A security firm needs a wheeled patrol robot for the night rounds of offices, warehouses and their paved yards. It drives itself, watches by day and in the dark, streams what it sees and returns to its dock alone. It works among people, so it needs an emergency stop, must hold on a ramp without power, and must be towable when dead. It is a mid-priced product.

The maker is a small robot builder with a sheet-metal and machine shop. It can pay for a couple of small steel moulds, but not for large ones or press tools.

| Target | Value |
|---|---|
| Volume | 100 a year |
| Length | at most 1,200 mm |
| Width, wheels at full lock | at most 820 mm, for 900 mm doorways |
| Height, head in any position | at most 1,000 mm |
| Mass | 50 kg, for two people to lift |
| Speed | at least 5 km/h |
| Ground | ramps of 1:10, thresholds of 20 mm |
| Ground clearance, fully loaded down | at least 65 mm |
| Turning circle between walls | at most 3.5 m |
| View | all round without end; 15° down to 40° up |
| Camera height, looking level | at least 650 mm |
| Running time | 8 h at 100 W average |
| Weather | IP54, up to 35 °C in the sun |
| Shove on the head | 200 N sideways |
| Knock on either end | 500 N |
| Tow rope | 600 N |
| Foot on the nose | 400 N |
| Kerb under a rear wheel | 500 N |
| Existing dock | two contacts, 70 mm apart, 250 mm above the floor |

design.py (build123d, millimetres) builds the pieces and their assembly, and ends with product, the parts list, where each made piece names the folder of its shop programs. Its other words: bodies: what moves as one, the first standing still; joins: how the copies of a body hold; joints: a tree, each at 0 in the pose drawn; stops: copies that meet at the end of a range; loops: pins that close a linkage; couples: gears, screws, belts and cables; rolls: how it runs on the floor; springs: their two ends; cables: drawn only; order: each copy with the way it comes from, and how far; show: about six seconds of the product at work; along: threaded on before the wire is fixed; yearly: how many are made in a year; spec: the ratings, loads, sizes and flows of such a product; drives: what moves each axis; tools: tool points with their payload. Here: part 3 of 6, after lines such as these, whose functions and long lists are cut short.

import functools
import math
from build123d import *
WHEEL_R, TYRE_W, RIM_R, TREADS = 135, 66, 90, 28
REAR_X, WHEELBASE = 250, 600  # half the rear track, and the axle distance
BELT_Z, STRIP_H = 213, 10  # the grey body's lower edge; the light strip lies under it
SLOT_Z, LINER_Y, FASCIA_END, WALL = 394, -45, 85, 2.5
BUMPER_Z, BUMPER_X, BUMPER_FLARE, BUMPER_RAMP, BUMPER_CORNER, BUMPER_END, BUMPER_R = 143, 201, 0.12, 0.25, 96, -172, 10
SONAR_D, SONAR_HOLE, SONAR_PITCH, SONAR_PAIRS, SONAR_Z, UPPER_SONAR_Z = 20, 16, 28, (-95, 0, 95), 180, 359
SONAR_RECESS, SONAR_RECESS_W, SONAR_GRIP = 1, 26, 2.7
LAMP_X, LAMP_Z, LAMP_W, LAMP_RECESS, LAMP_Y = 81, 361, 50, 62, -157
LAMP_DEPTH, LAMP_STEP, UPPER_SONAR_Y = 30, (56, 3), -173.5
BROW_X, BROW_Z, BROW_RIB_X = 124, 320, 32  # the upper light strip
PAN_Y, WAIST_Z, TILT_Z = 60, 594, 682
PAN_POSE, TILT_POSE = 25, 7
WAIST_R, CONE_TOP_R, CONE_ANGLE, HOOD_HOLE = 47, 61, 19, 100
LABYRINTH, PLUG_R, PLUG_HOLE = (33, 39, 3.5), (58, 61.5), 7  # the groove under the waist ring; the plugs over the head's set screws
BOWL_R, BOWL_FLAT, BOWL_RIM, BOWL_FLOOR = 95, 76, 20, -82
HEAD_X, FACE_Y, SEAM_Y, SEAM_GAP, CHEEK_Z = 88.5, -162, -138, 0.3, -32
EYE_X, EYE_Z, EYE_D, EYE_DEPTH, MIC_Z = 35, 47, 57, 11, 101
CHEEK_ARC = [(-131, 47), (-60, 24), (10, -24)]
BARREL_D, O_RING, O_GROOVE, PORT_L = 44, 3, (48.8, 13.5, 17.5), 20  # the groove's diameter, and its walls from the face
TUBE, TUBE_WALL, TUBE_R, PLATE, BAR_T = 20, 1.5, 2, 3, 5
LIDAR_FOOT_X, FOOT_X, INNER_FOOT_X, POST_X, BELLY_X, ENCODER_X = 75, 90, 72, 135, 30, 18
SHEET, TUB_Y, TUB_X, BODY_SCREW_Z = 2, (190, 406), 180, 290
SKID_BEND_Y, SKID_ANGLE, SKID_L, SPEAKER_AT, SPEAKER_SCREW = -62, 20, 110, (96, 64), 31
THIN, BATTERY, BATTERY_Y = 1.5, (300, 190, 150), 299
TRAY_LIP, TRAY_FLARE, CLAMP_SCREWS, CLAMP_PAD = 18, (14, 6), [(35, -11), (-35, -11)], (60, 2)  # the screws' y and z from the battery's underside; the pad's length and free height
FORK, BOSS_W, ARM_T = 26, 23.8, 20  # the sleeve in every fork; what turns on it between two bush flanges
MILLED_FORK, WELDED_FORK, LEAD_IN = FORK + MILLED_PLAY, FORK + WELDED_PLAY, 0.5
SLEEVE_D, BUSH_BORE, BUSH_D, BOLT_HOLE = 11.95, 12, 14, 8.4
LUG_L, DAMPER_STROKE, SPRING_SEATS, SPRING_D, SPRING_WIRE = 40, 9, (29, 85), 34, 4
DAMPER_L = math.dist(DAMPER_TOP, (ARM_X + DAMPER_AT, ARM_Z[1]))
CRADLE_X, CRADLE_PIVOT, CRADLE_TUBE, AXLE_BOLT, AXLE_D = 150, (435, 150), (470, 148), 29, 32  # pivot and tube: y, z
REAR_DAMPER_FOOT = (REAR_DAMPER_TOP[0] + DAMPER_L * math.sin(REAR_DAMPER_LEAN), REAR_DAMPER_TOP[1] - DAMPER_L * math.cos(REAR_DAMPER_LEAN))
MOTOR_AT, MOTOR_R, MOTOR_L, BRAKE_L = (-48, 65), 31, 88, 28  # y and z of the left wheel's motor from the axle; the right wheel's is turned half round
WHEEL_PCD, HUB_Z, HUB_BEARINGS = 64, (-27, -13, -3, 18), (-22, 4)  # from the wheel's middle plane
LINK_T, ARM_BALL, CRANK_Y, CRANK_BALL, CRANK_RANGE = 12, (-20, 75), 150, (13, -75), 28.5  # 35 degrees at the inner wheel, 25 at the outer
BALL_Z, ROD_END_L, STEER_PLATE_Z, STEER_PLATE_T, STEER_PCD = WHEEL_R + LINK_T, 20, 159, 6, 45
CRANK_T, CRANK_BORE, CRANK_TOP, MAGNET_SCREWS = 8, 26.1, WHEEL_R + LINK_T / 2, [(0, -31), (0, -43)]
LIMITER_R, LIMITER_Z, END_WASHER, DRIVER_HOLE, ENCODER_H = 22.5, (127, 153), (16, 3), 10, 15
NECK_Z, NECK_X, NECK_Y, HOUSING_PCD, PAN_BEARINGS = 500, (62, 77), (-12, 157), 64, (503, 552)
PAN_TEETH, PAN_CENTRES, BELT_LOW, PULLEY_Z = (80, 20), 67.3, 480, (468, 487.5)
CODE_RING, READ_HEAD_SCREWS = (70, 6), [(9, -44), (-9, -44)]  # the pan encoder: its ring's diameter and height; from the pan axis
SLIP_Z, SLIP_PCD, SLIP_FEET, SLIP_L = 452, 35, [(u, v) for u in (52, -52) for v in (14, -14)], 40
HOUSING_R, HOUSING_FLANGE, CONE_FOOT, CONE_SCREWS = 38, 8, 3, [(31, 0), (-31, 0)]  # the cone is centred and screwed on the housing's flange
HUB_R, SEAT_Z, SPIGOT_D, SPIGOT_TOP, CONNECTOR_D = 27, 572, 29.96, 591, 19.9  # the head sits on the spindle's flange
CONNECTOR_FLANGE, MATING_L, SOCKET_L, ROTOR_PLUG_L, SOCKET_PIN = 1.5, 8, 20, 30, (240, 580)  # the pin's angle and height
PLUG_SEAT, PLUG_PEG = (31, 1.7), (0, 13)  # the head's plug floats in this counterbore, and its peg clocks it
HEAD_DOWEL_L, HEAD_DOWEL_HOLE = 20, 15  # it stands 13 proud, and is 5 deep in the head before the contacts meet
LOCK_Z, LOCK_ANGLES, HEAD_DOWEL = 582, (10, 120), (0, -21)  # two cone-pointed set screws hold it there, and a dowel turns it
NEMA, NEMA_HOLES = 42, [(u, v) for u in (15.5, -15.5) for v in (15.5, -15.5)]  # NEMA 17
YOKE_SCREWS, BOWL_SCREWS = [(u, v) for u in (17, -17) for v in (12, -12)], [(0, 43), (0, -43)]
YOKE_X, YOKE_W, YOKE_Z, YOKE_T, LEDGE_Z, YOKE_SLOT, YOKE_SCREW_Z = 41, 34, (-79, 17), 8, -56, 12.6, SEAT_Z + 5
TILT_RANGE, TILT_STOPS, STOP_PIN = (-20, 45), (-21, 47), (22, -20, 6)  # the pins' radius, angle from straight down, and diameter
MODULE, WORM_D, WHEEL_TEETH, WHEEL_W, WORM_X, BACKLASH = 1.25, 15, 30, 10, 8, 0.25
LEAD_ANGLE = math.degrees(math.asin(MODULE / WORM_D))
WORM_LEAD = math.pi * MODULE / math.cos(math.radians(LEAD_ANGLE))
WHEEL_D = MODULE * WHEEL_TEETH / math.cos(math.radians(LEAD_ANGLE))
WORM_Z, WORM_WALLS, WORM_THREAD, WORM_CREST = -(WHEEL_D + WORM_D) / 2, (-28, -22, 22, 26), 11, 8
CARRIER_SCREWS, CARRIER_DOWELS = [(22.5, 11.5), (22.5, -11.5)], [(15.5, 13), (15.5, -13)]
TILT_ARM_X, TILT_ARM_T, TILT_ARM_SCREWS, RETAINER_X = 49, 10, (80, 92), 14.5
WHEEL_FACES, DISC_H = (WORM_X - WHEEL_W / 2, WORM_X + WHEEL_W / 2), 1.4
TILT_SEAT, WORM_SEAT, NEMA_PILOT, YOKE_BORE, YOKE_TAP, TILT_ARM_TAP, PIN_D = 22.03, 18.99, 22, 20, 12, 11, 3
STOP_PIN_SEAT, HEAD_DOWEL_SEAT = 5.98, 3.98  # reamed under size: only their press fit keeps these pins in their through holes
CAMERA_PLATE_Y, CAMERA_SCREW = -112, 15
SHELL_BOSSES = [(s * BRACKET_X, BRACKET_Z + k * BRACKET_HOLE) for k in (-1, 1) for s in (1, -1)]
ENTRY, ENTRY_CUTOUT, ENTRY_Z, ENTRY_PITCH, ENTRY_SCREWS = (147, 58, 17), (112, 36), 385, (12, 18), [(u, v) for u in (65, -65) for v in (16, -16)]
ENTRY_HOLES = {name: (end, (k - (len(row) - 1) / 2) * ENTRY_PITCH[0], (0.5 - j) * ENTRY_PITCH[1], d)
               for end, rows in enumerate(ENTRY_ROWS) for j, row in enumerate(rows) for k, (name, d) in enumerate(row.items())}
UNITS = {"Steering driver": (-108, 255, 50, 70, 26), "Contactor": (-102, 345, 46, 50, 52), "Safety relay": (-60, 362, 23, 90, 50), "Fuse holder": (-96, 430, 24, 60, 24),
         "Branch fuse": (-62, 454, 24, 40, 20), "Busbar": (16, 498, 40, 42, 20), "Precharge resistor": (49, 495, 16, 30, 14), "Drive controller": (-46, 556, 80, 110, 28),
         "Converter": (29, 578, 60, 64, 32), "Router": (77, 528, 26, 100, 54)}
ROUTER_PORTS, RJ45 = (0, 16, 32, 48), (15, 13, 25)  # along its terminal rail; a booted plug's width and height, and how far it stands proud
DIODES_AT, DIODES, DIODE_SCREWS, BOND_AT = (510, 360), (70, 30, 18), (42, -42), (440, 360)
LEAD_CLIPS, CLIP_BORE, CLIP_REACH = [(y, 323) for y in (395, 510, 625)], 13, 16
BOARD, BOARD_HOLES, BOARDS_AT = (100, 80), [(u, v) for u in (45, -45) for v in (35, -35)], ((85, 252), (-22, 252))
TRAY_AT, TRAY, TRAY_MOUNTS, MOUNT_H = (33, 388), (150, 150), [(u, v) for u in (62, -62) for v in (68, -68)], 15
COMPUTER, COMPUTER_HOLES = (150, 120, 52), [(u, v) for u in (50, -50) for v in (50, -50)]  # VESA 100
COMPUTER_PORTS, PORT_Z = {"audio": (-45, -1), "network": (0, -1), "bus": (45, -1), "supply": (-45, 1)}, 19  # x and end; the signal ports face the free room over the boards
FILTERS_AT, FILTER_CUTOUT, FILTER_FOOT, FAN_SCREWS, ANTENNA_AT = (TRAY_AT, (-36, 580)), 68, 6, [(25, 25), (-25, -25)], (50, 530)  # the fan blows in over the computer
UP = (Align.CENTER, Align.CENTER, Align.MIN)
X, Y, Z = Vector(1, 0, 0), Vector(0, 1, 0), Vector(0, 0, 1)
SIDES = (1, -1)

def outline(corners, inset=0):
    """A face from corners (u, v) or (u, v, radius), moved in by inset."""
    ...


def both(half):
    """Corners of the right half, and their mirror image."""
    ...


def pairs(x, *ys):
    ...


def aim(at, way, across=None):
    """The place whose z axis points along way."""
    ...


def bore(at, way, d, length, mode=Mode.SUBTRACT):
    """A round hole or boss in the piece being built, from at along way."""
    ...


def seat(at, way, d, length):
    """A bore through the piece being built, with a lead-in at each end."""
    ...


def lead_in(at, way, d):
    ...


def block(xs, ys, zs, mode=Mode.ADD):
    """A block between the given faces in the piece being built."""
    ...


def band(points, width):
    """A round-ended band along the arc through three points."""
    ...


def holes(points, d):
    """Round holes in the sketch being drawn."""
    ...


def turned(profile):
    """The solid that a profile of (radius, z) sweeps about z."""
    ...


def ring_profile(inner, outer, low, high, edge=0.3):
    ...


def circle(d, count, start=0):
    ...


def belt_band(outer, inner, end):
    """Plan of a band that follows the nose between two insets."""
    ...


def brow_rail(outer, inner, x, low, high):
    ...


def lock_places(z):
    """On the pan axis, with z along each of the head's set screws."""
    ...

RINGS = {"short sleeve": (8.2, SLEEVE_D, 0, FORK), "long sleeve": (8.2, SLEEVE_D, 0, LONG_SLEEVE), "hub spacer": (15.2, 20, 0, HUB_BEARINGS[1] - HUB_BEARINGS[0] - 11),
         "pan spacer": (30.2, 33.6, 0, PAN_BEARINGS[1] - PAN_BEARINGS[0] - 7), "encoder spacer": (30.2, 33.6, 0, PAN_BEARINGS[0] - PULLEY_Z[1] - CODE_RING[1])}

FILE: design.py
def make_cradle_plate():
    """Two of them make each trailing arm."""
    (y, z), (u, v), r, foot = CRADLE_PIVOT, REAR_DAMPER_FOOT, AXLE_D / 2 + 0.5, WHEEL_R - 14
    with BuildPart() as p:
        with BuildSketch():
            add(outline([(y - 14, z - 16, 12), (WHEELBASE - 50, foot, 30), (WHEELBASE + 42, foot, 10), (WHEELBASE + 42, 152, 14), (WHEELBASE + 6, 172, 30),
                         (u + 30, 178, 20), (u + 10, v + 14, 10), (u - 10, v + 14, 10),
                         (u - 24, 172, 14), (y - 14, z + 14, 12)]))
            with Locations((WHEELBASE, WHEEL_R - 20)):
                SlotCenterToCenter(40, 2 * r, rotation=90, mode=Mode.SUBTRACT)
            with Locations(CRADLE_TUBE):
                RectangleRounded(TUBE + 0.3, TUBE + 0.3, TUBE_R, mode=Mode.SUBTRACT)
            holes([CRADLE_PIVOT, REAR_DAMPER_FOOT, *[(WHEELBASE + s * AXLE_BOLT, WHEEL_R) for s in SIDES]], BOLT_HOLE)
            with Locations((u + 4, 150)):
                SlotOverall(62, 26, rotation=-6, mode=Mode.SUBTRACT)
        extrude(amount=PLATE)
    return p.part


# ================================================================ pan and tilt
HOUSING_OUTSIDE = [(25.5, NECK_Z - 3), (26, NECK_Z - 2.5), (26, NECK_Z), (HOUSING_R, NECK_Z), (HOUSING_R, NECK_Z + HOUSING_FLANGE - 0.5),
                   (HOUSING_R - 0.5, NECK_Z + HOUSING_FLANGE), (25, NECK_Z + HOUSING_FLANGE), (25, PAN_BEARINGS[1] + 10), (24, PAN_BEARINGS[1] + 11)]
PAN_SEAT = 41.98 / 2  # N7, for two 6806 bearings and a spiral retaining ring
HOUSING_BORE = [(19, PAN_BEARINGS[1] + 11), (19, PAN_BEARINGS[1] + 7), (PAN_SEAT, PAN_BEARINGS[1] + 7), (PAN_SEAT, PAN_BEARINGS[0]), (22.25, PAN_BEARINGS[0]),
                (22.25, PAN_BEARINGS[0] - 1.85),
                (PAN_SEAT, PAN_BEARINGS[0] - 1.85), (PAN_SEAT, NECK_Z - 2.5), (21.5, NECK_Z - 3)]


def make_pan_housing():
    with BuildPart() as p:
        add(turned(HOUSING_OUTSIDE + HOUSING_BORE))
        for points, d in ((circle(HOUSING_PCD, 4, 45), 4), (CONE_SCREWS, 3)):
            for u, v in points:
                bore((u, v, NECK_Z), Z, d, HOUSING_FLANGE)
    return p.part


SPINDLE_END, PULLEY_SCREW_Z, CODE_SCREW_Z = PULLEY_Z[0] - 11, PULLEY_Z[0] + 5, PULLEY_Z[1] + CODE_RING[1] / 2
SPINDLE = [(10, SPINDLE_END), (14, SPINDLE_END), (15, SPINDLE_END + 1), (15, PAN_BEARINGS[1] + 7), (16.7, PAN_BEARINGS[1] + 7), (16.7, SEAT_Z - 7), (HUB_R, SEAT_Z - 7),
           (HUB_R, SEAT_Z), (SPIGOT_D / 2, SEAT_Z), (SPIGOT_D / 2, SPIGOT_TOP - 1), (SPIGOT_D / 2 - 1, SPIGOT_TOP), (10, SPIGOT_TOP)]
DIMPLE_Z, DIMPLE_D = LOCK_Z - 0.2, 6  # lower than the set screws, which so draw the head down on the flange


def socket_pin():
    """On the pan axis, with z along the pin that clocks and keeps the head's socket."""
    angle, z = SOCKET_PIN
    return aim((0, 0, z), (*circle(2, 1, angle)[0], 0), Z)


def make_pan_spindle():
    """Hollow; the slip ring's leads pass up it with their plug on."""
    with BuildPart() as p:
        add(turned(SPINDLE))
        bore((*HEAD_DOWEL, SEAT_Z), -Z, HEAD_DOWEL_SEAT, 7)
        for z, d in ((PULLEY_SCREW_Z, 4.2), (CODE_SCREW_Z, 3.2)):
            bore((0, 0, z), X, d, 20)
        with Locations(*[place * Pos(0, 0, SPIGOT_D / 2) for place in lock_places(DIMPLE_Z)]):
            CounterSinkHole(1, DIMPLE_D / 2, 6, 90)
        add(socket_pin() * Cylinder(1.5, HUB_R, align=UP, mode=Mode.PRIVATE), mode=Mode.SUBTRACT)
    return p.part


def make_pan_spacer():
    return turned(ring_profile(*RINGS["pan spacer"]))


def make_encoder_spacer():
    return turned(ring_profile(*RINGS["encoder spacer"]))


RING_TOP = TILT_Z + BOWL_FLOOR
WAIST = [(HUB_R - 0.5, SEAT_Z), (HUB_R, SEAT_Z + 0.5), (HUB_R, WAIST_Z), (WAIST_R - 1.5, WAIST_Z), (WAIST_R, WAIST_Z + 1.5), (WAIST_R, RING_TOP), (28, RING_TOP),
         (28, TILT_Z + YOKE_Z[0] - 0.5), (27.5, TILT_Z + YOKE_Z[0])]
WAIST_TOP, WAIST_ROOF = TILT_Z + YOKE_Z[0], SPIGOT_TOP + CONNECTOR_FLANGE + 1
WAIST_BORE = [(10.25, WAIST_TOP), (10.25, WAIST_ROOF), (15.02, WAIST_ROOF), (15.02, SEAT_Z + LEAD_IN), (15.02 + LEAD_IN, SEAT_Z)]


def make_waist_ring():
    """The bright ring between cone and bowl. It is the foot of the head, which lifts off the spindle as one unit."""
    inner, outer, depth = LABYRINTH
    with BuildPart() as p:
        add(turned(WAIST + WAIST_BORE))
        add(ring(2 * inner, 2 * outer, WAIST_Z, WAIST_Z + depth), mode=Mode.SUBTRACT)
        for points, d, length in ((YOKE_SCREWS, 4.5, 40), (YOKE_SCREWS, 7.5, YOKE_SCREW_Z - SEAT_Z), (BOWL_SCREWS, 3, 40), ([HEAD_DOWEL], 4.1, HEAD_DOWEL_HOLE)):
            for u, v in points:
                bore((u, v, SEAT_Z), Z, d, length)
        lead_in((*HEAD_DOWEL, SEAT_Z), Z, 4.1)
        bore((0, 0, WAIST_TOP), -Z, *PLUG_SEAT)
        bore((*PLUG_PEG, WAIST_TOP), -Z, 2.5, PLUG_SEAT[1] + 4)
        with Locations(*lock_places(LOCK_Z)):
            Cylinder(3, HUB_R + 1, align=UP, mode=Mode.SUBTRACT)
    return p.part


def from_down(r, angle):
    """y and z of a point about the tilt axis; the angle runs from straight down toward the back."""
    return r * math.sin(math.radians(angle)), -r * math.cos(math.radians(angle))


def make_yoke():
    """U-bracket with a ledge for the worm's carrier; the tilt shaft drops into its slots with the clutch already set. Drawn in x and z about the tilt axis."""
    (low, top), inner, (y, z) = YOKE_Z, YOKE_X - YOKE_T, from_down(*STOP_PIN[:2])
    with BuildPart() as p:
        with BuildSketch():
            add(outline([(-YOKE_X, low, 3), (YOKE_X, low, 3), (YOKE_X, top, 2), (inner, top, 2), (inner, LEDGE_Z, 5.2), (11.5, LEDGE_Z, 1), (11.5, low + YOKE_T, 5.2),
                         (-inner, low + YOKE_T, 5.2), (-inner, top, 2), (-YOKE_X, top, 2)]))
        extrude(amount=YOKE_W / 2, both=True)
        seat((-YOKE_X, 0, 0), X, TILT_SEAT, 2 * YOKE_X)
        block((-YOKE_X, YOKE_X), (0, top), (-YOKE_SLOT / 2, YOKE_SLOT / 2), Mode.SUBTRACT)
        bore((-YOKE_X, z, -y), X, STOP_PIN_SEAT, 2 * YOKE_X)
        bore((0, low, 0), Y, YOKE_BORE, 20)
        for u, v in YOKE_SCREWS:
            bore((u, low, v), Y, 4, YOKE_TAP)
        for points, d, depth in ((CARRIER_SCREWS, 4, YOKE_TAP), (CARRIER_DOWELS, PIN_D, 7)):
            for u, v in points:
                bore((u, LEDGE_Z, v), -Y, d, depth)
    return p.part


def make_worm_carrier():
    """Holds the stepper on one wall and the worm's bearing in the other; two dowels set it square to the wheel. Drawn in y and z about the tilt axis."""
    a, b, c, d = WORM_WALLS
    with BuildPart() as p:
        with BuildSketch():
            add(outline([(a, LEDGE_Z, 2), (d, LEDGE_Z, 2), (d, WORM_Z + NEMA / 2, 1), (c, WORM_Z + NEMA / 2, 1), (c, LEDGE_Z + 6, 5.2), (b, LEDGE_Z + 6, 5.2),
                         (b, WORM_Z + 12, 1), (a, WORM_Z + 12, 1)]))
        extrude(amount=NEMA / 2 - 1.5, both=True)
        bore((c, WORM_Z, 0), X, NEMA_PILOT, 10)
        bore((b, WORM_Z, 0), -X, WORM_SEAT, 10)
        lead_in((d, WORM_Z, 0), -X, NEMA_PILOT)
        lead_in((a, WORM_Z, 0), X, WORM_SEAT)
        for u, v in NEMA_HOLES:
            bore((c, WORM_Z + u, v), X, 3.4, 10)
            if u < 0:
                bore((b, WORM_Z + u, v), -X, 6, 10)  # for the driver
        for s in SIDES:
            bore((b, WORM_Z, s * RETAINER_X), -X, 3, 10)
        for points, hole in ((CARRIER_SCREWS, 4.5), (CARRIER_DOWELS, PIN_D + 0.02)):
            for u, v in points:
                bore((v, LEDGE_Z, u - WORM_X), Y, hole, 6)
    return p.part


WORM_TIP, WORM_ROOT, WORM_BORE = WORM_D / 2 + MODULE, WORM_D / 2 - 1.25 * MODULE, 20

WORM = [(0, -38), (2, -38), (2.5, -37.5), (2.5, -30.8), (1.9, -30.8), (1.9, -29.2), (2.8, -29.2), (3, -29), (3, -23.5), (4.2, -23.5), (4.2, -17), (5.7, -17),
        (5.7, -WORM_THREAD), (WORM_TIP, -WORM_CREST), (WORM_TIP, WORM_CREST), (5.7, WORM_THREAD),
        (5.7, 20.5), (5.2, 21), (2.5, 21), (2.5, 21 - WORM_BORE), (0, 21 - WORM_BORE)]
WORM_GAP = WORM_LEAD / 2 - 2.5 * MODULE * math.tan(math.radians(20))  # at the root
WORM_SCREW_Z, WORM_PHASE = 16, -math.radians(TILT_POSE) * WHEEL_D / 2


def make_worm():
    """One start, right-handed; its lead angle of 4.8 degrees locks it. The thread is chamfered at both ends, hardened and polished, and runs in gear grease."""
    flank = (WORM_TIP + 0.5 - WORM_ROOT) * math.tan(math.radians(20))
    with BuildPart() as groove:
        with BuildSketch(Plane.XZ):
            Polygon((WORM_ROOT, -WORM_GAP / 2), (WORM_TIP + 0.5, -WORM_GAP / 2 - flank), (WORM_TIP + 0.5, WORM_GAP / 2 + flank), (WORM_ROOT, WORM_GAP / 2), align=None)
        sweep(path=Edge.make_helix(WORM_LEAD, WORM_LEAD, WORM_D / 2), is_frenet=True)
    with BuildPart() as p:
        add(Rot(0, 0, 45) * turned(WORM))
        for k in range(-3, 4):
            add(Pos(0, 0, WORM_PHASE + k * WORM_LEAD) * groove.part, mode=Mode.SUBTRACT)
        bore((0, 0, WORM_SCREW_Z), -X, 3, 10)
    return p.part


def wheel_section(z):
    """The worm wheel's teeth at z from its middle plane, where they follow the worm's curve."""
    pitch, angle = WHEEL_D / 2, math.atan(math.tan(math.radians(20)) / math.cos(math.radians(LEAD_ANGLE)))
    shift, turn = math.hypot(WORM_D / 2, z) - WORM_D / 2, WORM_LEAD / 2 / math.pi * math.atan2(z, WORM_D / 2) / pitch
    base, root, tip = pitch * math.cos(angle), pitch - 1.25 * MODULE + shift, pitch + MODULE + shift / 2
    involute = lambda r: math.tan(a := math.acos(min(base / r, 1))) - a
    half = lambda r: math.pi / 2 / WHEEL_TEETH + (0.8 * shift * math.tan(angle) - BACKLASH / 2) / pitch + involute(pitch) - involute(r)
    polar = lambda r, a: (r * math.cos(a + turn), r * math.sin(a + turn))
    radii, step = [root + (tip - root) * k / 4 for k in range(5)], 2 * math.pi / WHEEL_TEETH
    with BuildSketch(Plane.XY.offset(z)) as teeth:
        with BuildLine():
            for at in (k * step for k in range(WHEEL_TEETH)):
                for s in SIDES:
                    Spline([polar(r, at + s * half(r)) for r in radii])
                Line(polar(tip, at - half(tip)), polar(tip, at + half(tip)))
                Line(polar(root, at + half(root)), polar(root, at + step - half(root)))
        make_face()
    return teeth.sketch


def make_worm_wheel():
    """Throated, so that it bears on the worm along a line. It has no key: a disc spring clamps it to the shaft's collar with 2.3 kN, so that it slips at 5 N m
    when a hand forces the head."""
    with BuildPart() as p:
        loft([wheel_section(k * WHEEL_W / 2).face() for k in (-1, 0, 1)])
        bore((0, 0, -20), Z, WHEEL_BORE, 40)
    return p.part


SHAFT_END, SHAFT_STEP = TILT_ARM_X + TILT_ARM_T / 2, YOKE_X - 4.5
WHEEL_BORE, COLLAR = 12, WHEEL_FACES[1]
JOURNAL = [(4.5, SHAFT_END), (4.99, SHAFT_END - 0.5), (4.99, SHAFT_STEP), (5.6, SHAFT_STEP), (5.99, SHAFT_STEP - 0.4)]
# each half from its end to the collar; the first is threaded M12 x 1 for the clutch's nuts
TILT_SHAFT = ([*((r, -z) for r, z in JOURNAL), (5.99, COLLAR), (9.7, COLLAR), (10, COLLAR + 0.3)], [*JOURNAL, (5.99, COLLAR + 4), (9.7, COLLAR + 4), (10, COLLAR + 3.7)])


def make_tilt_shaft():
    with BuildPart() as p:
        add(turned([(0, -SHAFT_END), *TILT_SHAFT[0], *TILT_SHAFT[1][::-1], (0, SHAFT_END)]))
        for s in SIDES:
            bore((-10, 0, s * TILT_ARM_X), X, PIN_D, 20)
    return p.part


def make_worm_retainer():
    """Clamps the flange of the worm's bearing, which so takes the thrust both ways."""
    with BuildPart() as p:
        with BuildSketch():
            Circle(12)
            SlotCenterToCenter(2 * RETAINER_X, 10)
            holes([(0, 0)], 16)
            holes(pairs(RETAINER_X, 0), 3.4)
        extrude(amount=SHEET)
    return p.part


def make_tilt_arm():
    """Reaches over the bowl's rim to the camera plate; its two horns meet the yoke's stop pin just past the tilt's range. Drawn in y and z about the tilt axis."""
    end, low, high = CAMERA_PLATE_Y + PLATE, TILT_ARM_SCREWS[0] - 7, TILT_ARM_SCREWS[1] + 7
    r, angle, d = STOP_PIN
    down, up = (angle + stop + s * math.degrees(math.asin(d / 2 / r)) for stop, s in zip(TILT_STOPS, (-1, 1)))
    horns = [(*from_down(r + reach, at), radius) for reach, at, radius in ((5, down - 17, 2), (5, down, 1), (-7, down, 2), (-7, up, 2), (5, up, 1), (5, up + 17, 2))]
    with BuildPart() as p:
        with BuildSketch():
            add(outline([(12, -4, 4), (12, 12, 10), (-64, high, 30), (end, high), (end, low), (-70, low, 20), (-12, 10, 10), (-12, -4, 3), *horns]))
        extrude(amount=TILT_ARM_T / 2, both=True)
        seat((0, 0, -TILT_ARM_T / 2), Z, 10, TILT_ARM_T)
        bore((-20, 0, 0), X, PIN_D, 40)
        for z in TILT_ARM_SCREWS:
            bore((end, z, 0), X, 4, TILT_ARM_TAP)
    return p.part


CAMERA_SCREWS = [(s * EYE_X + k * CAMERA_SCREW, EYE_Z) for s in SIDES for k in SIDES]


def make_camera_plate():
    with BuildPart() as p:
        with BuildSketch():
            add(outline(both([(60, 24, 8), (79, 42, 8), (79, 88, 12), (58, 100, 8)])))
            holes(SHELL_BOSSES + CAMERA_SCREWS, 3.4)
            holes(pairs(TILT_ARM_X, *TILT_ARM_SCREWS), 4.5)
            holes(pairs(EYE_X, EYE_Z) + [(0, 84)], 18)
        extrude(amount=PLATE)
    return p.part


def make_board():
    with BuildPart() as p:
        with BuildSketch():
            Rectangle(*BOARD)
            holes(BOARD_HOLES, 3.2)
        extrude(amount=1.6)
    return p.part


def make_body_board():
    """Lamps, light strips, sonars, the loudspeaker's amplifier and the contactor's driver."""
    return make_board()


def make_pan_tilt_board():
    """Two stepper drivers and their controller."""
    return make_board()


# ================================================================ bought parts
HEADS = {"ISO4762": {3: (5.5, 3), 4: (7, 4), 5: (8.5, 5), 6: (10, 6), 8: (13, 8)}, "ISO7380": {3: (5.7, 1.65), 4: (7.6, 2.2), 5: (9.5, 2.75), 6: (10.5, 3.3)}}
HEXAGONS = {3: 5.5, 4: 7, 5: 8, 6: 10, 8: 13, 12: 18, 16: 22, 22: 27}
LOCKNUTS = {3: (2.4, 4), 4: (3.2, 5), 5: (4.7, 6.2), 6: (5.2, 7), 8: (6.8, 9.2), 12: (10.8, 14.4)}


@functools.cache
def screw(kind, d, length):
    """The head bears on z = 0, and the shank points to -z."""
    r, tip = d / 2, [(0, -length), (0.39 * d, -length), (d / 2, 0.11 * d - length)]
    if kind in HEADS:
        across, top = HEADS[kind][d]
        head = [(r, 0), (across / 2, 0), *([(across / 2, 0.9 * top), (0.45 * across, top)] if kind == "ISO4762" else [(across / 2, 0.15 * top),
            (0.42 * across, 0.55 * top), (0.24 * across, top)])]
    elif kind == "TAPPING":
        top, tip, head = 2.4, [(0, -length), (0.3, -length), (r, 2.3 - length)], [(r, 0), (2.75, 0), (2.75, 1.4), (1.8, 2.4)]
    else:
        top, head = 0, [(r, -0.62 * d), (1.12 * d, 0)] if kind == "ISO10642" else [(r, 0)]
    with BuildPart() as p:
        add(turned([*tip, *head, (0, top)]))
        with BuildSketch(Plane.XY.offset(top)):
            RegularPolygon(d * {"ISO4762": 0.4, "ISO4026": 0.25}.get(kind, 0.31), 6, major_radius=False)
        extrude(amount=-0.55 * (top or d * 0.7), mode=Mode.SUBTRACT)
    return p.part


@functools.cache
def nut(d, height=None):
    """A plain nut of that height, or a nylon-insert nut."""
    with BuildPart() as p:
        with BuildSketch():
            RegularPolygon(HEXAGONS[d] / 2, 6, major_radius=False)
        extrude(amount=height or LOCKNUTS[d][0])
        if not height:
            Cylinder(0.46 * HEXAGONS[d], LOCKNUTS[d][1], align=UP)
        bore((0, 0, 0), Z, d, 20)
    return p.part


def make_stop_screw():
    """ISO 4017 M8 x 35."""
    with BuildPart() as p:
        with BuildSketch():
            RegularPolygon(HEXAGONS[8] / 2, 6, major_radius=False)
        extrude(amount=5.3)
        bore((0, 0, 0), -Z, 8, 35, Mode.ADD)
    return p.part


@functools.cache
def ring(inner, outer, low, high):
    return turned(ring_profile(inner, outer, low, high, 0))


@functools.cache
def flanged(inner, outer, length, flange, thickness):
    """A bush, nut or bearing ring whose flange stands on z = 0, with its shank toward -z."""
    return turned([(inner / 2, -length), (outer / 2, -length), (outer / 2, 0), (flange / 2, 0), (flange / 2, thickness), (inner / 2, thickness)])


def dowel(d, length):
    return turned([(0, 0), (0.4 * d, 0), (d / 2, d / 10), (d / 2, length - d / 10), (0.4 * d, length), (0, length)])


def o_ring(inner, cord):
    with BuildPart() as p:
        Torus((inner + cord) / 2, cord / 2)
    return p.part


def circlip(d, groove, thickness):
    with BuildPart() as p:
        add(ring(d - 5, groove, 0, thickness))
        block((0, 40), (-3, 3), (0, 3), Mode.SUBTRACT)
    return p.part


def make_hub_cap():
    return turned([(22, 23.7), (22, 8.9), (21.55, 8.9), (21.55, 8), (22.3, 5), (23.5, 5), (23.5, 24), (19, 39.5, 5), (0, 39.5), (0, 38), (17.8, 38, 3.5)])


def make_tube_cap():
    """Covers a sawn end of the cradle's tube."""
    bore_w = TUBE - 2 * TUBE_WALL
    with BuildPart() as p:
        with BuildSketch():
            RectangleRounded(TUBE, TUBE, TUBE_R)
        extrude(amount=3)
        fillet(p.edges().group_by(Axis.Z)[-1], 1.5)
        with BuildSketch():
            RectangleRounded(bore_w - 2, bore_w - 2, 1.5)
        extrude(amount=-12)
        chamfer(p.edges().group_by(Axis.Z)[0], LEAD_IN)
        for z in (-2, -5, -8):
            with BuildSketch(Plane.XY.offset(z)):
                RectangleRounded(bore_w, bore_w, 2.5)
            extrude(amount=-0.8)
            with BuildSketch(Plane.XY.offset(z - 0.8)):
                RectangleRounded(bore_w, bore_w, 2.5)
            with BuildSketch(Plane.XY.offset(z - 2.6)):
                RectangleRounded(bore_w - 3, bore_w - 3, 1)
            loft()
        with BuildSketch():
            RectangleRounded(bore_w - 5, bore_w - 5, 1)
        extrude(amount=-12, mode=Mode.SUBTRACT)
    return p.part


def make_damper_body():
    """Its eye lies at the origin, along y; the rod leaves toward +z."""
    seat = SPRING_SEATS[0]
    with BuildPart() as p:
        add(turned([(0, 8), (6, 8), (10, 14), (10, seat - 3), (18, seat - 3), (18, seat), (12.7, seat), (12.7, seat + 3), (10, seat + 3), (10, 72), (4.05, 72),
                    (4.05, 48 + DAMPER_STROKE), (7.5, 48 + DAMPER_STROKE),
                    (7.5, 42 - DAMPER_STROKE), (0, 42 - DAMPER_STROKE)]))
        bore((0, 0.1 - FORK / 2, 0), Y, 20, FORK - 0.2, Mode.ADD)
        bore((0, -20, 0), Y, BUSH_BORE, 40)
    return p.part


def make_damper_rod():
    seat = SPRING_SEATS[1]
    with BuildPart() as p:
        add(turned([(0, 42), (7.45, 42), (7.45, 48), (4, 48), (4, seat - 2), (12.7, seat - 2), (12.7, seat), (18, seat), (18, seat + 3), (6, seat + 3), (6, DAMPER_L - 8),
                    (0, DAMPER_L - 8)]))
        bore((0, 0.1 - FORK / 2, DAMPER_L), Y, 20, FORK - 0.2, Mode.ADD)
        bore((0, -20, DAMPER_L), Y, BUSH_BORE, 40)
    return p.part


def make_spring():
    """With ground ends."""
    length, r = SPRING_SEATS[1] - SPRING_SEATS[0], (SPRING_D - SPRING_WIRE) / 2
    coil = Edge.make_helix(length / 6.5, length, r)
    with BuildPart() as p:
        with BuildSketch(Plane(coil @ 0, z_dir=coil % 0)):
            Circle(SPRING_WIRE / 2)
        sweep(path=coil, is_frenet=True)
        block((-20, 20), (-20, 20), (0, length), Mode.INTERSECT)
    return p.part


def make_rod_end():
    """Its ball lies at the origin, and its M6 shank points to +x."""
    with BuildPart() as p:
        Cylinder(10, 6.6)
        bore((8, 0, 0), X, 6, ROD_END_L + 5, Mode.ADD)
        Sphere(6.4, mode=Mode.SUBTRACT)
    return p.part


def make_rod_end_ball():
    with BuildPart() as p:
        Sphere(6.35)
        Cylinder(4.3, LINK_T)
        bore((0, 0, -10), Z, 6.1, 20)
    return p.part


def make_steering_motor():
    with BuildPart() as p:
        add(turned([(7.55, -2), (16, -2), (16, 0), (28, 0), (28, 52), (24, 52), (24, 112), (21, 116), (0, 116), (0, 15), (7.55, 15)]))
        block((-32, -22), (-8, 8), (92, 104))
        for u, v in circle(STEER_PCD, 4, 45):
            bore((u, v, 0), Z, 5, 10)
    return p.part


STEER_SHAFT_Z = LIMITER_Z[0] + 1.5 - STEER_PLATE_Z - STEER_PLATE_T


def make_steering_shaft():
    """With its DIN 6885 key and its DIN 332 tapped centre; the end screw draws the limiter's hub against its shoulder."""
    shoulder = LIMITER_Z[1] - STEER_PLATE_Z - STEER_PLATE_T
    with BuildPart() as p:
        add(turned([(0, STEER_SHAFT_Z), (5.5, STEER_SHAFT_Z), (5.99, STEER_SHAFT_Z + 0.5), (5.99, shoulder), (7.5, shoulder), (7.5, 14.9), (0, 14.9)]))
        block((0, 7.6), (-1.99, 1.99), (STEER_SHAFT_Z + 2, STEER_SHAFT_Z + 22))
        bore((0, 0, STEER_SHAFT_Z), Z, 4, 10)
    return p.part


def make_end_washer():
    """Countersunk; z = 0 is its face under the screw's head."""
    d, thickness = END_WASHER
    return turned([(4.5, 0), (d / 2, 0), (d / 2, -thickness), (2.15, -thickness), (2.15, -2.35)])


def make_limiter_hub():
    """With its flange, its lower lining and a keyway; its upper end is threaded M24 x 1.5."""
    (low, high), crank = LIMITER_Z, CRANK_TOP - CRANK_T
    with BuildPart() as p:
        add(turned([(6, low), (LIMITER_R, low), (LIMITER_R, crank - 2), (LIMITER_R - 0.5, crank - 2), (LIMITER_R - 0.5, crank), (13, crank), (13, CRANK_TOP - 1),
                    (12, CRANK_TOP), (12, high), (6.5, high), (6, high - 0.5)]))
        block((0, 7.8), (-2, 2), (low, high), Mode.SUBTRACT)
    return p.part


def make_limiter_nut():
    """With the upper lining, the pressure plate and the disc spring."""
    with BuildPart() as p:
        add(turned([(13.1, CRANK_TOP), (LIMITER_R - 0.5, CRANK_TOP), (LIMITER_R - 0.5, CRANK_TOP + 2), (LIMITER_R, CRANK_TOP + 2), (LIMITER_R, CRANK_TOP + 4),
                    (15, CRANK_TOP + 6), (12, CRANK_TOP + 6), (12, CRANK_TOP + 4), (13.1, CRANK_TOP + 4)]))
        with BuildSketch(Plane.XY.offset(CRANK_TOP + 6)):
            RegularPolygon(16, 6, major_radius=False)
            Circle(12, mode=Mode.SUBTRACT)
        extrude(amount=5.5)
    return p.part


def make_grease_nipple():
    with BuildPart() as p:
        with BuildSketch():
            RegularPolygon(3.5, 6, major_radius=False)
        extrude(amount=3)
        add(turned([(0, -5), (3, -5), (3, 3), (2, 4), (2, 5.5), (3.25, 7.5), (1.5, 10), (0, 10)]))
    return p.part


def make_shaft_encoder():
    """It reads a magnet on the axis, 1.5 from its top."""
    with BuildPart() as p:
        with BuildSketch():
            SlotCenterToCenter(2 * ENCODER_X, 10)
            holes(pairs(ENCODER_X, 0), 3)
        extrude(amount=7)
        Cylinder(13, ENCODER_H, align=UP)
        block((-5, 5), (-20, 0), (5, 12))
    return p.part


GEAR_X, TUBE_END = (45, 99), REAR_X - 35


def make_transaxle():
    """A gear case for each wheel on one axle tube; the origin is the middle of the rear axle."""
    y, z = MOTOR_AT
    with BuildPart() as p:
        with BuildSketch(Plane.YZ.offset(GEAR_X[0])):
            with Locations((y / 2, z / 2)):
                SlotCenterToCenter(math.hypot(y, z), 74, rotation=math.degrees(math.atan2(z, y)))
        extrude(amount=GEAR_X[1] - GEAR_X[0])
        fillet(p.edges().group_by(Axis.X)[-1], 8)
        add(aim((0, 0, 0), X) * turned([(0, 0), (20, 0), (20, GEAR_X[0]), (26, GEAR_X[1] + 6), (AXLE_D / 2, GEAR_X[1] + 17), (AXLE_D / 2, TUBE_END), (0, TUBE_END)]))
        block((CRADLE_X - FORK / 2, CRADLE_X + FORK / 2), (-AXLE_BOLT - 10, AXLE_BOLT + 10), (-12, 12))
        bore((TUBE_END, 0, 0), -X, 17.1, 100)
        for k in SIDES:
            bore((CRADLE_X - 20, k * AXLE_BOLT, 0), X, BOLT_HOLE, 40)
        add(p.part, rotation=(0, 0, 180))
    return p.part


def make_drive_motor():
    """z runs from the gear case to the brake, and y points up."""
    with BuildPart() as p:
        with BuildSketch():
            Circle(MOTOR_R)
            with PolarLocations(MOTOR_R, 18):
                Rectangle(6, 3)
        extrude(amount=MOTOR_L)
        block((-14, 14), (MOTOR_R - 4, MOTOR_R + 14), (28, 62))
    return p.part


def make_motor_brake():
    """Spring-applied, with its tow lever, the stop for that lever's cable, and the switch that the lever opens."""
    with BuildPart() as p:
        add(turned([(0, 0), (MOTOR_R, 0), (MOTOR_R, 4), (MOTOR_R - 5, 4), (MOTOR_R - 5, 10), (MOTOR_R, 10), (MOTOR_R, BRAKE_L - 2), (MOTOR_R - 2, BRAKE_L), (0, BRAKE_L)]))
        block((-5, 5), (20, MOTOR_R + 20), (5, 9))
        block((-5, 5), (20, MOTOR_R + 20), (BRAKE_L - 5, BRAKE_L - 2))
        bore((0, MOTOR_R + 15, 9), Z, 1.5, BRAKE_L - 14, Mode.ADD)
        block((12, 24), (18, MOTOR_R + 6), (12, 22))
        block((-20, -3), (22, MOTOR_R + 10), (11, 21))
        bore((-4, MOTOR_R + 6, 9), Z, 1.8, 2, Mode.ADD)
    return p.part


def make_motor_encoder():
    with BuildPart() as p:
        Cylinder(18, 14, align=UP)
        block((-6, 6), (14, 24), (3, 11))
    return p.part


def make_half_shaft():
    """With its DIN 6885 key; z is measured from the wheel's middle plane."""
    with BuildPart() as p:
        add(turned([(0, -134.9), (8.49, -134.9), (8.49, -34.8), (12, -34.8), (12, HUB_Z[0]), (8.49, HUB_Z[0]), (8.49, HUB_Z[3] - 0.5), (6, HUB_Z[3] - 0.5), (6, 37),
                    (0, 37)]))
        block((0, 10.5), (-2.49, 2.49), (-20, 12))
    return p.part


def make_battery():
    a, b, h = BATTERY
    with BuildPart() as p:
        Box(a, b, h, align=UP)
        fillet(p.edges(), 5)
        block((-a / 2 - 16, -a / 2), (30, 67), (85, 120))  # keyed power socket
        block((-a / 2 - 10, -a / 2), (2, 20), (105, 120))  # socket of the management's bus
        with BuildSketch(Plane.XY.offset(55)):  # handle
            with Locations((-a / 2, 0)):
                RectangleRounded(56, 110, 14)
                RectangleRounded(44, 94, 8, mode=Mode.SUBTRACT)
        extrude(amount=16)
    return p.part


def make_clamp_pad():
    with BuildPart() as p:
        Box(CLAMP_PAD[0], 20, CLAMP_PAD[1], align=UP)
    return p.part


def make_ring_lug():
    """Its barrel points to +y."""
    with BuildPart() as p:
        with BuildSketch():
            Circle(6)
            Rectangle(5, 12, align=(Align.CENTER, Align.MIN))
            holes([(0, 0)], 6.4)
        extrude(amount=1)
        bore((0, 11, 2.5), Y, 5.4, 9, Mode.ADD)
    return p.part


def unit(name, fins=False, can=False, rails=False, ends=(-1,)):
    """A boxed unit on a base with two ears; on top, two terminal blocks at its front or at both ends, or along its whole length."""
    _, _, w, length, h = UNITS[name]
    with BuildPart() as p:
        with BuildSketch():
            RectangleRounded(min(w, 30), length + 26, 5)
            holes([(0, s * (length / 2 + 7)) for s in SIDES], 4.5)
        extrude(amount=3)
        with BuildSketch():
            Circle(w / 2) if can else RectangleRounded(w, length, 4)
        extrude(amount=h)
        for k in range(-3, 4) if fins else ():
            block((k * w / 8 - 2.5, k * w / 8 + 2.5), (20 - length / 2, length / 2 - 20 if 1 in ends else length), (h - 12, h), Mode.SUBTRACT)
        edge = length / 2 - 6 - 10 * can
        for s in SIDES:
            for end in ends:
                block((s * w / 4 - w / 6, s * w / 4 + w / 6), (end * edge, edge if rails else end * (edge - 12)), (h, h + 8))
    return p.part


def make_router():
    """With its four network plugs in."""
    _, _, w, length, h = UNITS["Router"]
    with BuildPart() as p:
        add(unit("Router", rails=True))
        with Locations(*[(w / 4, 12 - length / 2 + dy, h + 8) for dy in ROUTER_PORTS]):
            Box(RJ45[1], RJ45[0], RJ45[2], align=UP)
    return p.part


def make_charge_diodes():
    """It lies on the wall z = 0, which cools it; its terminals point up."""
    a, b, h = DIODES
    with BuildPart() as p:
        with BuildSketch():
            RectangleRounded(a + 26, b - 10, 5)
            holes([(u, 0) for u in DIODE_SCREWS], 4.5)
        extrude(amount=3)
        with BuildSketch():
            RectangleRounded(a, b, 3)
        extrude(amount=h)
        block((3 - a / 2, a / 2 - 3), (b / 2, b / 2 + 6), (5, h - 2))
    return p.part


def make_lead_clip():
    """DIN 3016 with its rubber lining; its tab lies on the wall z = 0, and its loop toward +y."""
    r = CLIP_BORE / 2 + 2.5
    with BuildPart() as p:
        with BuildSketch(Plane.YZ):
            with Locations((CLIP_REACH, r)):
                Circle(r)
            with Locations((-6, 0)):
                Rectangle(CLIP_REACH + 6, 1.6, align=Align.MIN)
            holes([(CLIP_REACH, r)], CLIP_BORE)
        extrude(amount=6, both=True)
        bore((0, 0, 0), Z, 4.3, 2)
    return p.part


def make_antenna():
    """Its stud passes through the lid."""
    return turned([(0, -10), (8, -10), (8, 0), (26, 0), (24, 20, 8), (0, 22)])


def make_computer():
    """With its network plug in."""
    a, b, h = COMPUTER
    with BuildPart() as p:
        with BuildSketch():
            RectangleRounded(a, b, 5)
        extrude(amount=h)
        with BuildSketch(Plane.XY.offset(h)):
            with GridLocations(9, 0, 15, 1):
                Rectangle(6, b)
        extrude(amount=-14, mode=Mode.SUBTRACT)
        for x, end in COMPUTER_PORTS.values():
            block((x - 8, x + 8), (end * b / 2, end * (b / 2 + 6)), (PORT_Z - 7, PORT_Z + 7))
        with Locations((COMPUTER_PORTS["network"][0], -b / 2 - 6 - RJ45[2] / 2, PORT_Z)):
            Box(RJ45[0], RJ45[2], RJ45[1])
        for u, v in COMPUTER_HOLES:
            bore((u, v, 0), Z, 4, 8)
    return p.part


def make_rubber_mount():
    return turned([(0, -6), (2, -6), (2, 0), (7.5, 0), (7.5, MOUNT_H), (2, MOUNT_H), (2, MOUNT_H - 8), (0, MOUNT_H - 8)])


def make_fan():
    with BuildPart() as p:
        with BuildSketch():
            RectangleRounded(60, 60, 4)
            holes([(0, 0)], 56)
            holes(FAN_SCREWS, 4.5)
            Circle(13)
            with PolarLocations(20, 7):
                Rectangle(19, 3, rotation=20)
        extrude(amount=15)
    return p.part


def make_fan_guard():
    with BuildPart() as p:
        with BuildSketch():
            RectangleRounded(60, 60, 4)
            holes([(0, 0)], 56)
            for d in (44, 30, 16):
                Circle(d / 2)
                Circle(d / 2 - 1.5, mode=Mode.SUBTRACT)
            with PolarLocations(0, 2, angular_range=180):
                Rectangle(58, 2)
            holes(FAN_SCREWS, 4.5)
        extrude(amount=1)
    return p.part


def make_filter():
    """Louvred frame that snaps into the lid, whose top is z = 0; the fan is screwed under one of the two."""
    side = FILTER_CUTOUT - 0.2
    with BuildPart() as p:
        with BuildSketch():
            RectangleRounded(side + 14, side + 14, 6)
        extrude(amount=10)
        with BuildSketch():
            RectangleRounded(side, side, 3)
        extrude(amount=-FILTER_FOOT)
        with BuildSketch(Plane.XZ):
            add(outline(both([(side / 2, -FILTER_FOOT), (side / 2 + 0.6, -THIN - 1), (side / 2 + 0.6, -THIN - 0.05)])))
        extrude(amount=12, both=True)
        block((-33, 33), (-33, 33), (3, 7), Mode.SUBTRACT)
        with BuildSketch(Plane.XY.offset(7)):
            with GridLocations(0, 8, 1, 8):
                Rectangle(62, 5.5)
        extrude(amount=3, mode=Mode.SUBTRACT)
        bore((0, 0, 3), -Z, 58, 10)
        for u, v in FAN_SCREWS:
            bore((u, v, -FILTER_FOOT), Z, 4, 7)
    return p.part


def make_filter_mat():
    with BuildPart() as p:
        block((-33, 33), (-33, 33), (3, 7))
    return p.part


def entry_frame(end):
    """With its rubber inserts; it lies on the wall z = 0, and y points up."""
    with BuildPart() as p:
        with BuildSketch():
            RectangleRounded(*ENTRY[:2], 6)
            holes(ENTRY_SCREWS, 4.5)
            for k, x, z, d in ENTRY_HOLES.values():
                if k == end:
                    holes([(x * (1 - 2 * end), z)], d + 0.2)
        extrude(amount=ENTRY[2])
    return p.part


def make_tow_knob():
    """Its key frees it. Pulled out and turned, it holds both brakes off through two Bowden cables."""
    with BuildPart() as p:
        add(turned([(0, -45), (9.5, -45), (9.5, -14), (11, -14), (11, 0), (15, 0), (15, 4), (6, 4), (6, 16), (14, 21, 2), (14, 28, 3), (6, 29), (0, 29)]))
        block((-1, 1), (-4, 4), (20, 29), Mode.SUBTRACT)
    return p.part


def make_charge_socket():
    """With its cap."""
    return turned([(0, -45), (9.5, -45), (9.5, -14), (11, -14), (11, 0), (15, 0), (15, 3), (13, 3), (13, 11, 2), (0, 11)])


def make_stop_button():
    """For a 22 mm panel hole."""
    return turned([(0, -45), (9.5, -45), (9.5, -14), (11, -14), (11, 0), (15, 0), (15, 9), (8, 9), (8, 15), (20, 15), (20, 24, 6), (0, 26)])


def make_main_switch():
    with BuildPart() as p:
        add(turned([(0, -45), (9.5, -45), (9.5, -14), (11, -14), (11, 0), (17, 0), (15, 9), (0, 9)]))
        block((-4, 4), (-18, 18), (9, 22))
    return p.part


def make_speaker():
    """Its flange and slotted grille stand outside the panel, toward +z."""
    with BuildPart() as p:
        with BuildSketch():
            Circle(25)
            SlotCenterToCenter(2 * SPEAKER_SCREW, 9)
            holes(pairs(SPEAKER_SCREW, 0), 3.4)
        extrude(amount=5)
        add(turned([(0, -22), (14, -22), (14, -12), (20, -4), (20, 5), (17, 10, 4), (0, 10)]))
        with BuildSketch(Plane.XY.offset(10)):
            with GridLocations(0, 5, 1, 5):
                SlotOverall(20, 2.5)
        extrude(amount=-4, mode=Mode.SUBTRACT)
    return p.part


def make_lidar():
    with BuildPart() as p:
        add(turned([(0, 0), (26, 0), (26, 39, 1), (23.5, 39), (23.5, 50, 2), (0, 50)]))
        bore((0, 0, 0), -Z, 11, 8, Mode.ADD)
        for s in SIDES:
            bore((s * 16, 0, 0), Z, 3, 7)
    return p.part


def make_sonar():
    """z points outward from the panel's face; the barb of its sleeve catches behind the panel."""
    r = SONAR_HOLE / 2 - 0.05
    return turned([(0, -20), (r, -20), (r, -9), (r + 0.45, -SONAR_GRIP - 0.6), (r + 0.45, -SONAR_GRIP), (r, -SONAR_GRIP), (r, 0), (SONAR_D / 2, 0), (SONAR_D / 2, 2.5, 1),
                   (7.5, 2.5), (7.5, -1.5), (5, -1.5), (4.5, 1), (0, 0)])


def make_headlamp():
    """z points forward from its back."""
    with BuildPart() as p:
        with BuildSketch():
            RectangleRounded(LAMP_W, LAMP_W, 9)
        extrude(amount=LAMP_DEPTH + 5)
        fillet(p.edges().group_by(Axis.Z)[-1], 2.5)
        fillet(p.edges().group_by(Axis.Z)[0], 1.5)
        with BuildSketch(Plane.XY.offset(LAMP_DEPTH - 8)):
            RectangleRounded(43, 43, 6)
        extrude(amount=20, mode=Mode.SUBTRACT)
        for s in SIDES:
            bore((s * 16, 0, 0), Z, 4, 9)
        bore((0, 0, 0), -Z, 8, 7, Mode.ADD)
    return p.part


LAMP_LEDS = [(u, v) for u in (10.5, -10.5) for v in (10.5, -10.5)]


def make_headlamp_reflector():
    with BuildPart() as p:
        with BuildSketch(Plane.XY.offset(LAMP_DEPTH - 6.5)):
            RectangleRounded(43, 43, 6)
        extrude(amount=9.5)
        with Locations(*[(u, v, LAMP_DEPTH - 3) for u, v in LAMP_LEDS]):
            Cone(6, 8.5, 6, align=UP, mode=Mode.SUBTRACT)
            Cylinder(6, 8, mode=Mode.SUBTRACT)
    return p.part


def make_headlamp_leds():
    """Four emitters on one board, behind the reflector."""
    with BuildPart() as p:
        with BuildSketch(Plane.XY.offset(LAMP_DEPTH - 8)):
            RectangleRounded(43, 43, 6)
        extrude(amount=1.5)
        with Locations(*[(u, v, LAMP_DEPTH - 6.5) for u, v in LAMP_LEDS]):
            add(turned([(0, 0), (5.9, 0), (5.9, 7), (2.5, 7), (2.5, 9.4, 2), (0, 9.4)]))
    return p.part


def make_belt_tape():
    with BuildPart() as p:
        with BuildSketch(Plane.XY.offset(1)):
            add(belt_band(13, 14.5, BUMPER_END - 8))
        extrude(amount=STRIP_H - 2)
    return p.part


def make_brow_tape():
    return brow_rail(WALL + 2.2, WALL + 3.7, BROW_X, -5, 5)


def make_cheek_tape():
    with BuildPart() as p:
        with BuildSketch():
            add(band([Edge.make_three_point_arc(*CHEEK_ARC) @ t for t in (0.05, 0.5, 1)], 6))
        extrude(amount=1.2)
    return p.part


def camera(front):
    """A 38 mm camera in a sealed barrel; z points forward from its back."""
    with BuildPart() as p:
        Box(38, 38, 14, align=UP)
        add(turned([(0, 14), (BARREL_D / 2, 14), (BARREL_D / 2, CAMERA_L - 0.8), (BARREL_D / 2 - 0.8, CAMERA_L), *front]))
        block((-6, 6), (-4, 4), (-6, 0))
        for s in SIDES:
            bore((s * CAMERA_SCREW, 0, 0), Z, 3, 8)
    return p.part


CAMERA_L = CAMERA_PLATE_Y - FACE_Y - EYE_DEPTH + 1
EMITTERS = [(u, v, CAMERA_L - 3) for u, v in circle(31.5, 14, -90)]  # the lowest is the green pilot lamp


def make_emitter():
    return turned([(0, 0), (2.5, 0), (2.5, 3.4, 2), (0, 3.4)])


def make_day_camera():
    """With its ring of infrared emitters."""
    top = CAMERA_L
    with BuildPart() as p:
        add(camera([(20.5, top), (20.5, top - 3), (11, top - 3), (11, top), (8, top), (8, top - 1.5), (5, top - 1.5), (0, top - 0.5)]))
        with Locations(*EMITTERS[1:]):
            add(make_emitter())
    return p.part


def make_second_camera():
    top = CAMERA_L
    return camera([(20, top), (19, top - 2), (16.5, top - 2), (15.5, top - 4), (13, top - 4), (12, top - 6), (8, top - 6), (8, top - 3), (5, top - 3),
                   (5, top - 4.5), (0, top - 4)])


def make_stepper():
    """NEMA 17; its face is z = 0, and its shaft points to +z."""
    with BuildPart() as p:
        with BuildSketch() as s:
            Rectangle(NEMA, NEMA)
            chamfer(s.vertices(), 4)
        extrude(amount=-40)
        Cylinder(10.98, 2, align=UP)
        block((0, NEMA / 2 + 5), (-8, 8), (-39, -31))
        bore((0, 0, 2), -Z, 5.1, 30)
        for u, v in NEMA_HOLES:
            bore((u, v, 0), -Z, 3, 6)
    return p.part


def make_stepper_shaft():
    with BuildPart() as p:
        bore((0, 0, -27.9), Z, 4.98, 51.9, Mode.ADD)
        block((2, 3), (-3, 3), (5, 25), Mode.SUBTRACT)
    return p.part


def pulley_r(teeth):
    return teeth / math.pi - 0.25  # GT2: 2 mm pitch


def pulley(teeth, hole, hub_d, low, high, screw_z, screw_d):
    """z = 0 is the belt's lower edge."""
    r = pulley_r(teeth)
    with BuildPart() as p:
        with BuildSketch(Plane.XY.offset(-0.5)):
            Circle(r)
            with PolarLocations(r, teeth):
                Rectangle(1.5, 1.1, mode=Mode.SUBTRACT)
        extrude(amount=7)
        for z, d, length in ((-1.5, 2 * r + 4, 1), (6.5, 2 * r + 4, 1), (low, hub_d, -1.5 - low), (7.5, hub_d, high - 7.5)):
            if length > 0:
                bore((0, 0, z), Z, d, length, Mode.ADD)
        bore((0, 0, -20), Z, hole, 50)
        bore((0, 0, screw_z), X, screw_d, 30)
    return p.part


def make_pan_pulley():
    return pulley(PAN_TEETH[0], 30.05, 44, PULLEY_Z[0] - BELT_LOW, PULLEY_Z[1] - BELT_LOW, PULLEY_SCREW_Z - BELT_LOW, 4)


def make_motor_pulley():
    return pulley(PAN_TEETH[1], 5, 14, -1.5, 14.5, 11, 3)

def make_pan_belt():
    big, small = map(pulley_r, PAN_TEETH)
    lean = math.asin((big - small) / PAN_CENTRES)
    with BuildPart() as p:
        with BuildSketch():
            for grow, mode in ((0.9, Mode.ADD), (0.01, Mode.SUBTRACT)):
                a, b = [Vector(0, y) + Vector(math.cos(lean), math.sin(lean)) * (r + grow) for y, r in ((0, big), (PAN_CENTRES, small))]
                with BuildLine():
                    for s in SIDES:
                        Line((s * a.X, a.Y), (s * b.X, b.Y))
                    ThreePointArc(a, (0, -big - grow), (-a.X, a.Y))
                    ThreePointArc(b, (0, PAN_CENTRES + small + grow), (-b.X, b.Y))
                make_face(mode=mode)
        extrude(amount=6)
    return p.part


def make_spindle_nut():
    with BuildPart() as p:
        with BuildSketch():
            Circle(22.5)
            holes([(0, 0)], 30)
            with PolarLocations(22.5, 4):
                Rectangle(4, 5, mode=Mode.SUBTRACT)
        extrude(amount=9)
    return p.part


def make_disc_spring():
    """As squeezed; its inner edge bears on the nut at z = 0."""
    return turned([(6.1, 0), (11.5, DISC_H - 1.25), (11.5, DISC_H), (6.1, 1.25)])


def make_encoder_magnet():
    """Magnetised across its diameter, so that its field turns over the encoder."""
    return turned([(0, 0), (2.8, 0), (3, 0.2), (3, 2.8), (2.8, 3), (0, 3)])


def make_code_ring():
    """The pan encoder's magnetised ring, on a hub pinned to the spindle."""
    with BuildPart() as p:
        add(ring(30.05, CODE_RING[0], 0, CODE_RING[1]))
        bore((0, 0, CODE_RING[1] / 2), X, 3, CODE_RING[0])
    return p.part


def make_read_head():
    """Hangs under the neck plate, 0.5 from the ring; about the pan axis."""
    with BuildPart() as p:
        block((-14, 14), (-50, -CODE_RING[0] / 2 - 0.5), (-10, 0))
        for u, v in READ_HEAD_SCREWS:
            bore((u, v, 0), -Z, 3, 7)
    return p.part


def make_slip_ring():
    """Its flange lies on z = 0."""
    with BuildPart() as p:
        add(turned([(0, -SLIP_L), (11, -SLIP_L), (11, 0), (22, 0), (22, 4), (4, 4), (4, -20), (0, -20)]))
        for u, v in circle(SLIP_PCD, 3):
            bore((u, v, 0), Z, 3, 4)
    return p.part


def make_slip_ring_rotor():
    return turned([(0, -19.9), (3.95, -19.9), (3.95, 13), (0, 13)])


def make_head_socket():
    """Its flange lies on the spindle's top, z = 0. It has a keyway in its mouth, a hole for the pin in its side, and an M12 socket in its back."""
    r, floor = CONNECTOR_D / 2, CONNECTOR_FLANGE - MATING_L
    with BuildPart() as p:
        add(turned([(0, 9 - SOCKET_L), (6, 9 - SOCKET_L), (6, -SOCKET_L), (r - 0.5, -SOCKET_L), (r, 0.5 - SOCKET_L), (r, 0), (13, 0), (13, CONNECTOR_FLANGE), (8, CONNECTOR_FLANGE),
                    (7, CONNECTOR_FLANGE - 1), (7, floor), (0, floor)]))
        block((-1.1, 1.1), (0, 8.4), (floor, CONNECTOR_FLANGE), Mode.SUBTRACT)
        add(Pos(0, 0, -SPIGOT_TOP) * socket_pin() * Pos(0, 0, r - 2.2) * Cylinder(1.55, 5, align=UP, mode=Mode.PRIVATE), mode=Mode.SUBTRACT)
    return p.part


def make_rotor_plug():
    """Crimped on the slip ring's leads; z = 0 is the socket's back."""
    return turned([(0, -ROTOR_PLUG_L), (5, -ROTOR_PLUG_L), (7, 8 - ROTOR_PLUG_L), (7, -10), (7.5, -10), (7.5, 0), (6, 0), (6, 7.5), (5.5, 8), (0, 8)])


def make_head_plug():
    """Its flange floats between the waist ring and the yoke. It has a key on its nose, and a peg under its flange."""
    r, tip, seat, rim = CONNECTOR_D / 2, SPIGOT_TOP + CONNECTOR_FLANGE - MATING_L, WAIST_TOP - PLUG_SEAT[1], PLUG_SEAT[0] / 2 - 0.3
    with BuildPart() as p:
        add(turned([(0, tip), (6, tip), (6.95, tip + 1), (6.95, WAIST_ROOF), (r, WAIST_ROOF), (r, seat), (rim, seat), (rim, seat + CONNECTOR_FLANGE), (8.5, seat + CONNECTOR_FLANGE),
                    (8.5, WAIST_TOP + 4), (0, WAIST_TOP + 4)]))
        block((-1, 1), (0, 8.2), (tip + 1, WAIST_ROOF))
        bore((*PLUG_PEG, seat), -Z, 2, 3, Mode.ADD)
    return p.part


def make_lock_screw():
    """ISO 4027 M6 x 12; z = 0 is its outer end."""
    with BuildPart() as p:
        add(turned([(0, -12), (0.75, -12), (3, -9.75), (3, 0), (0, 0)]))
        with BuildSketch():
            RegularPolygon(1.5, 6, major_radius=False)
        extrude(amount=-3.5, mode=Mode.SUBTRACT)
    return p.part
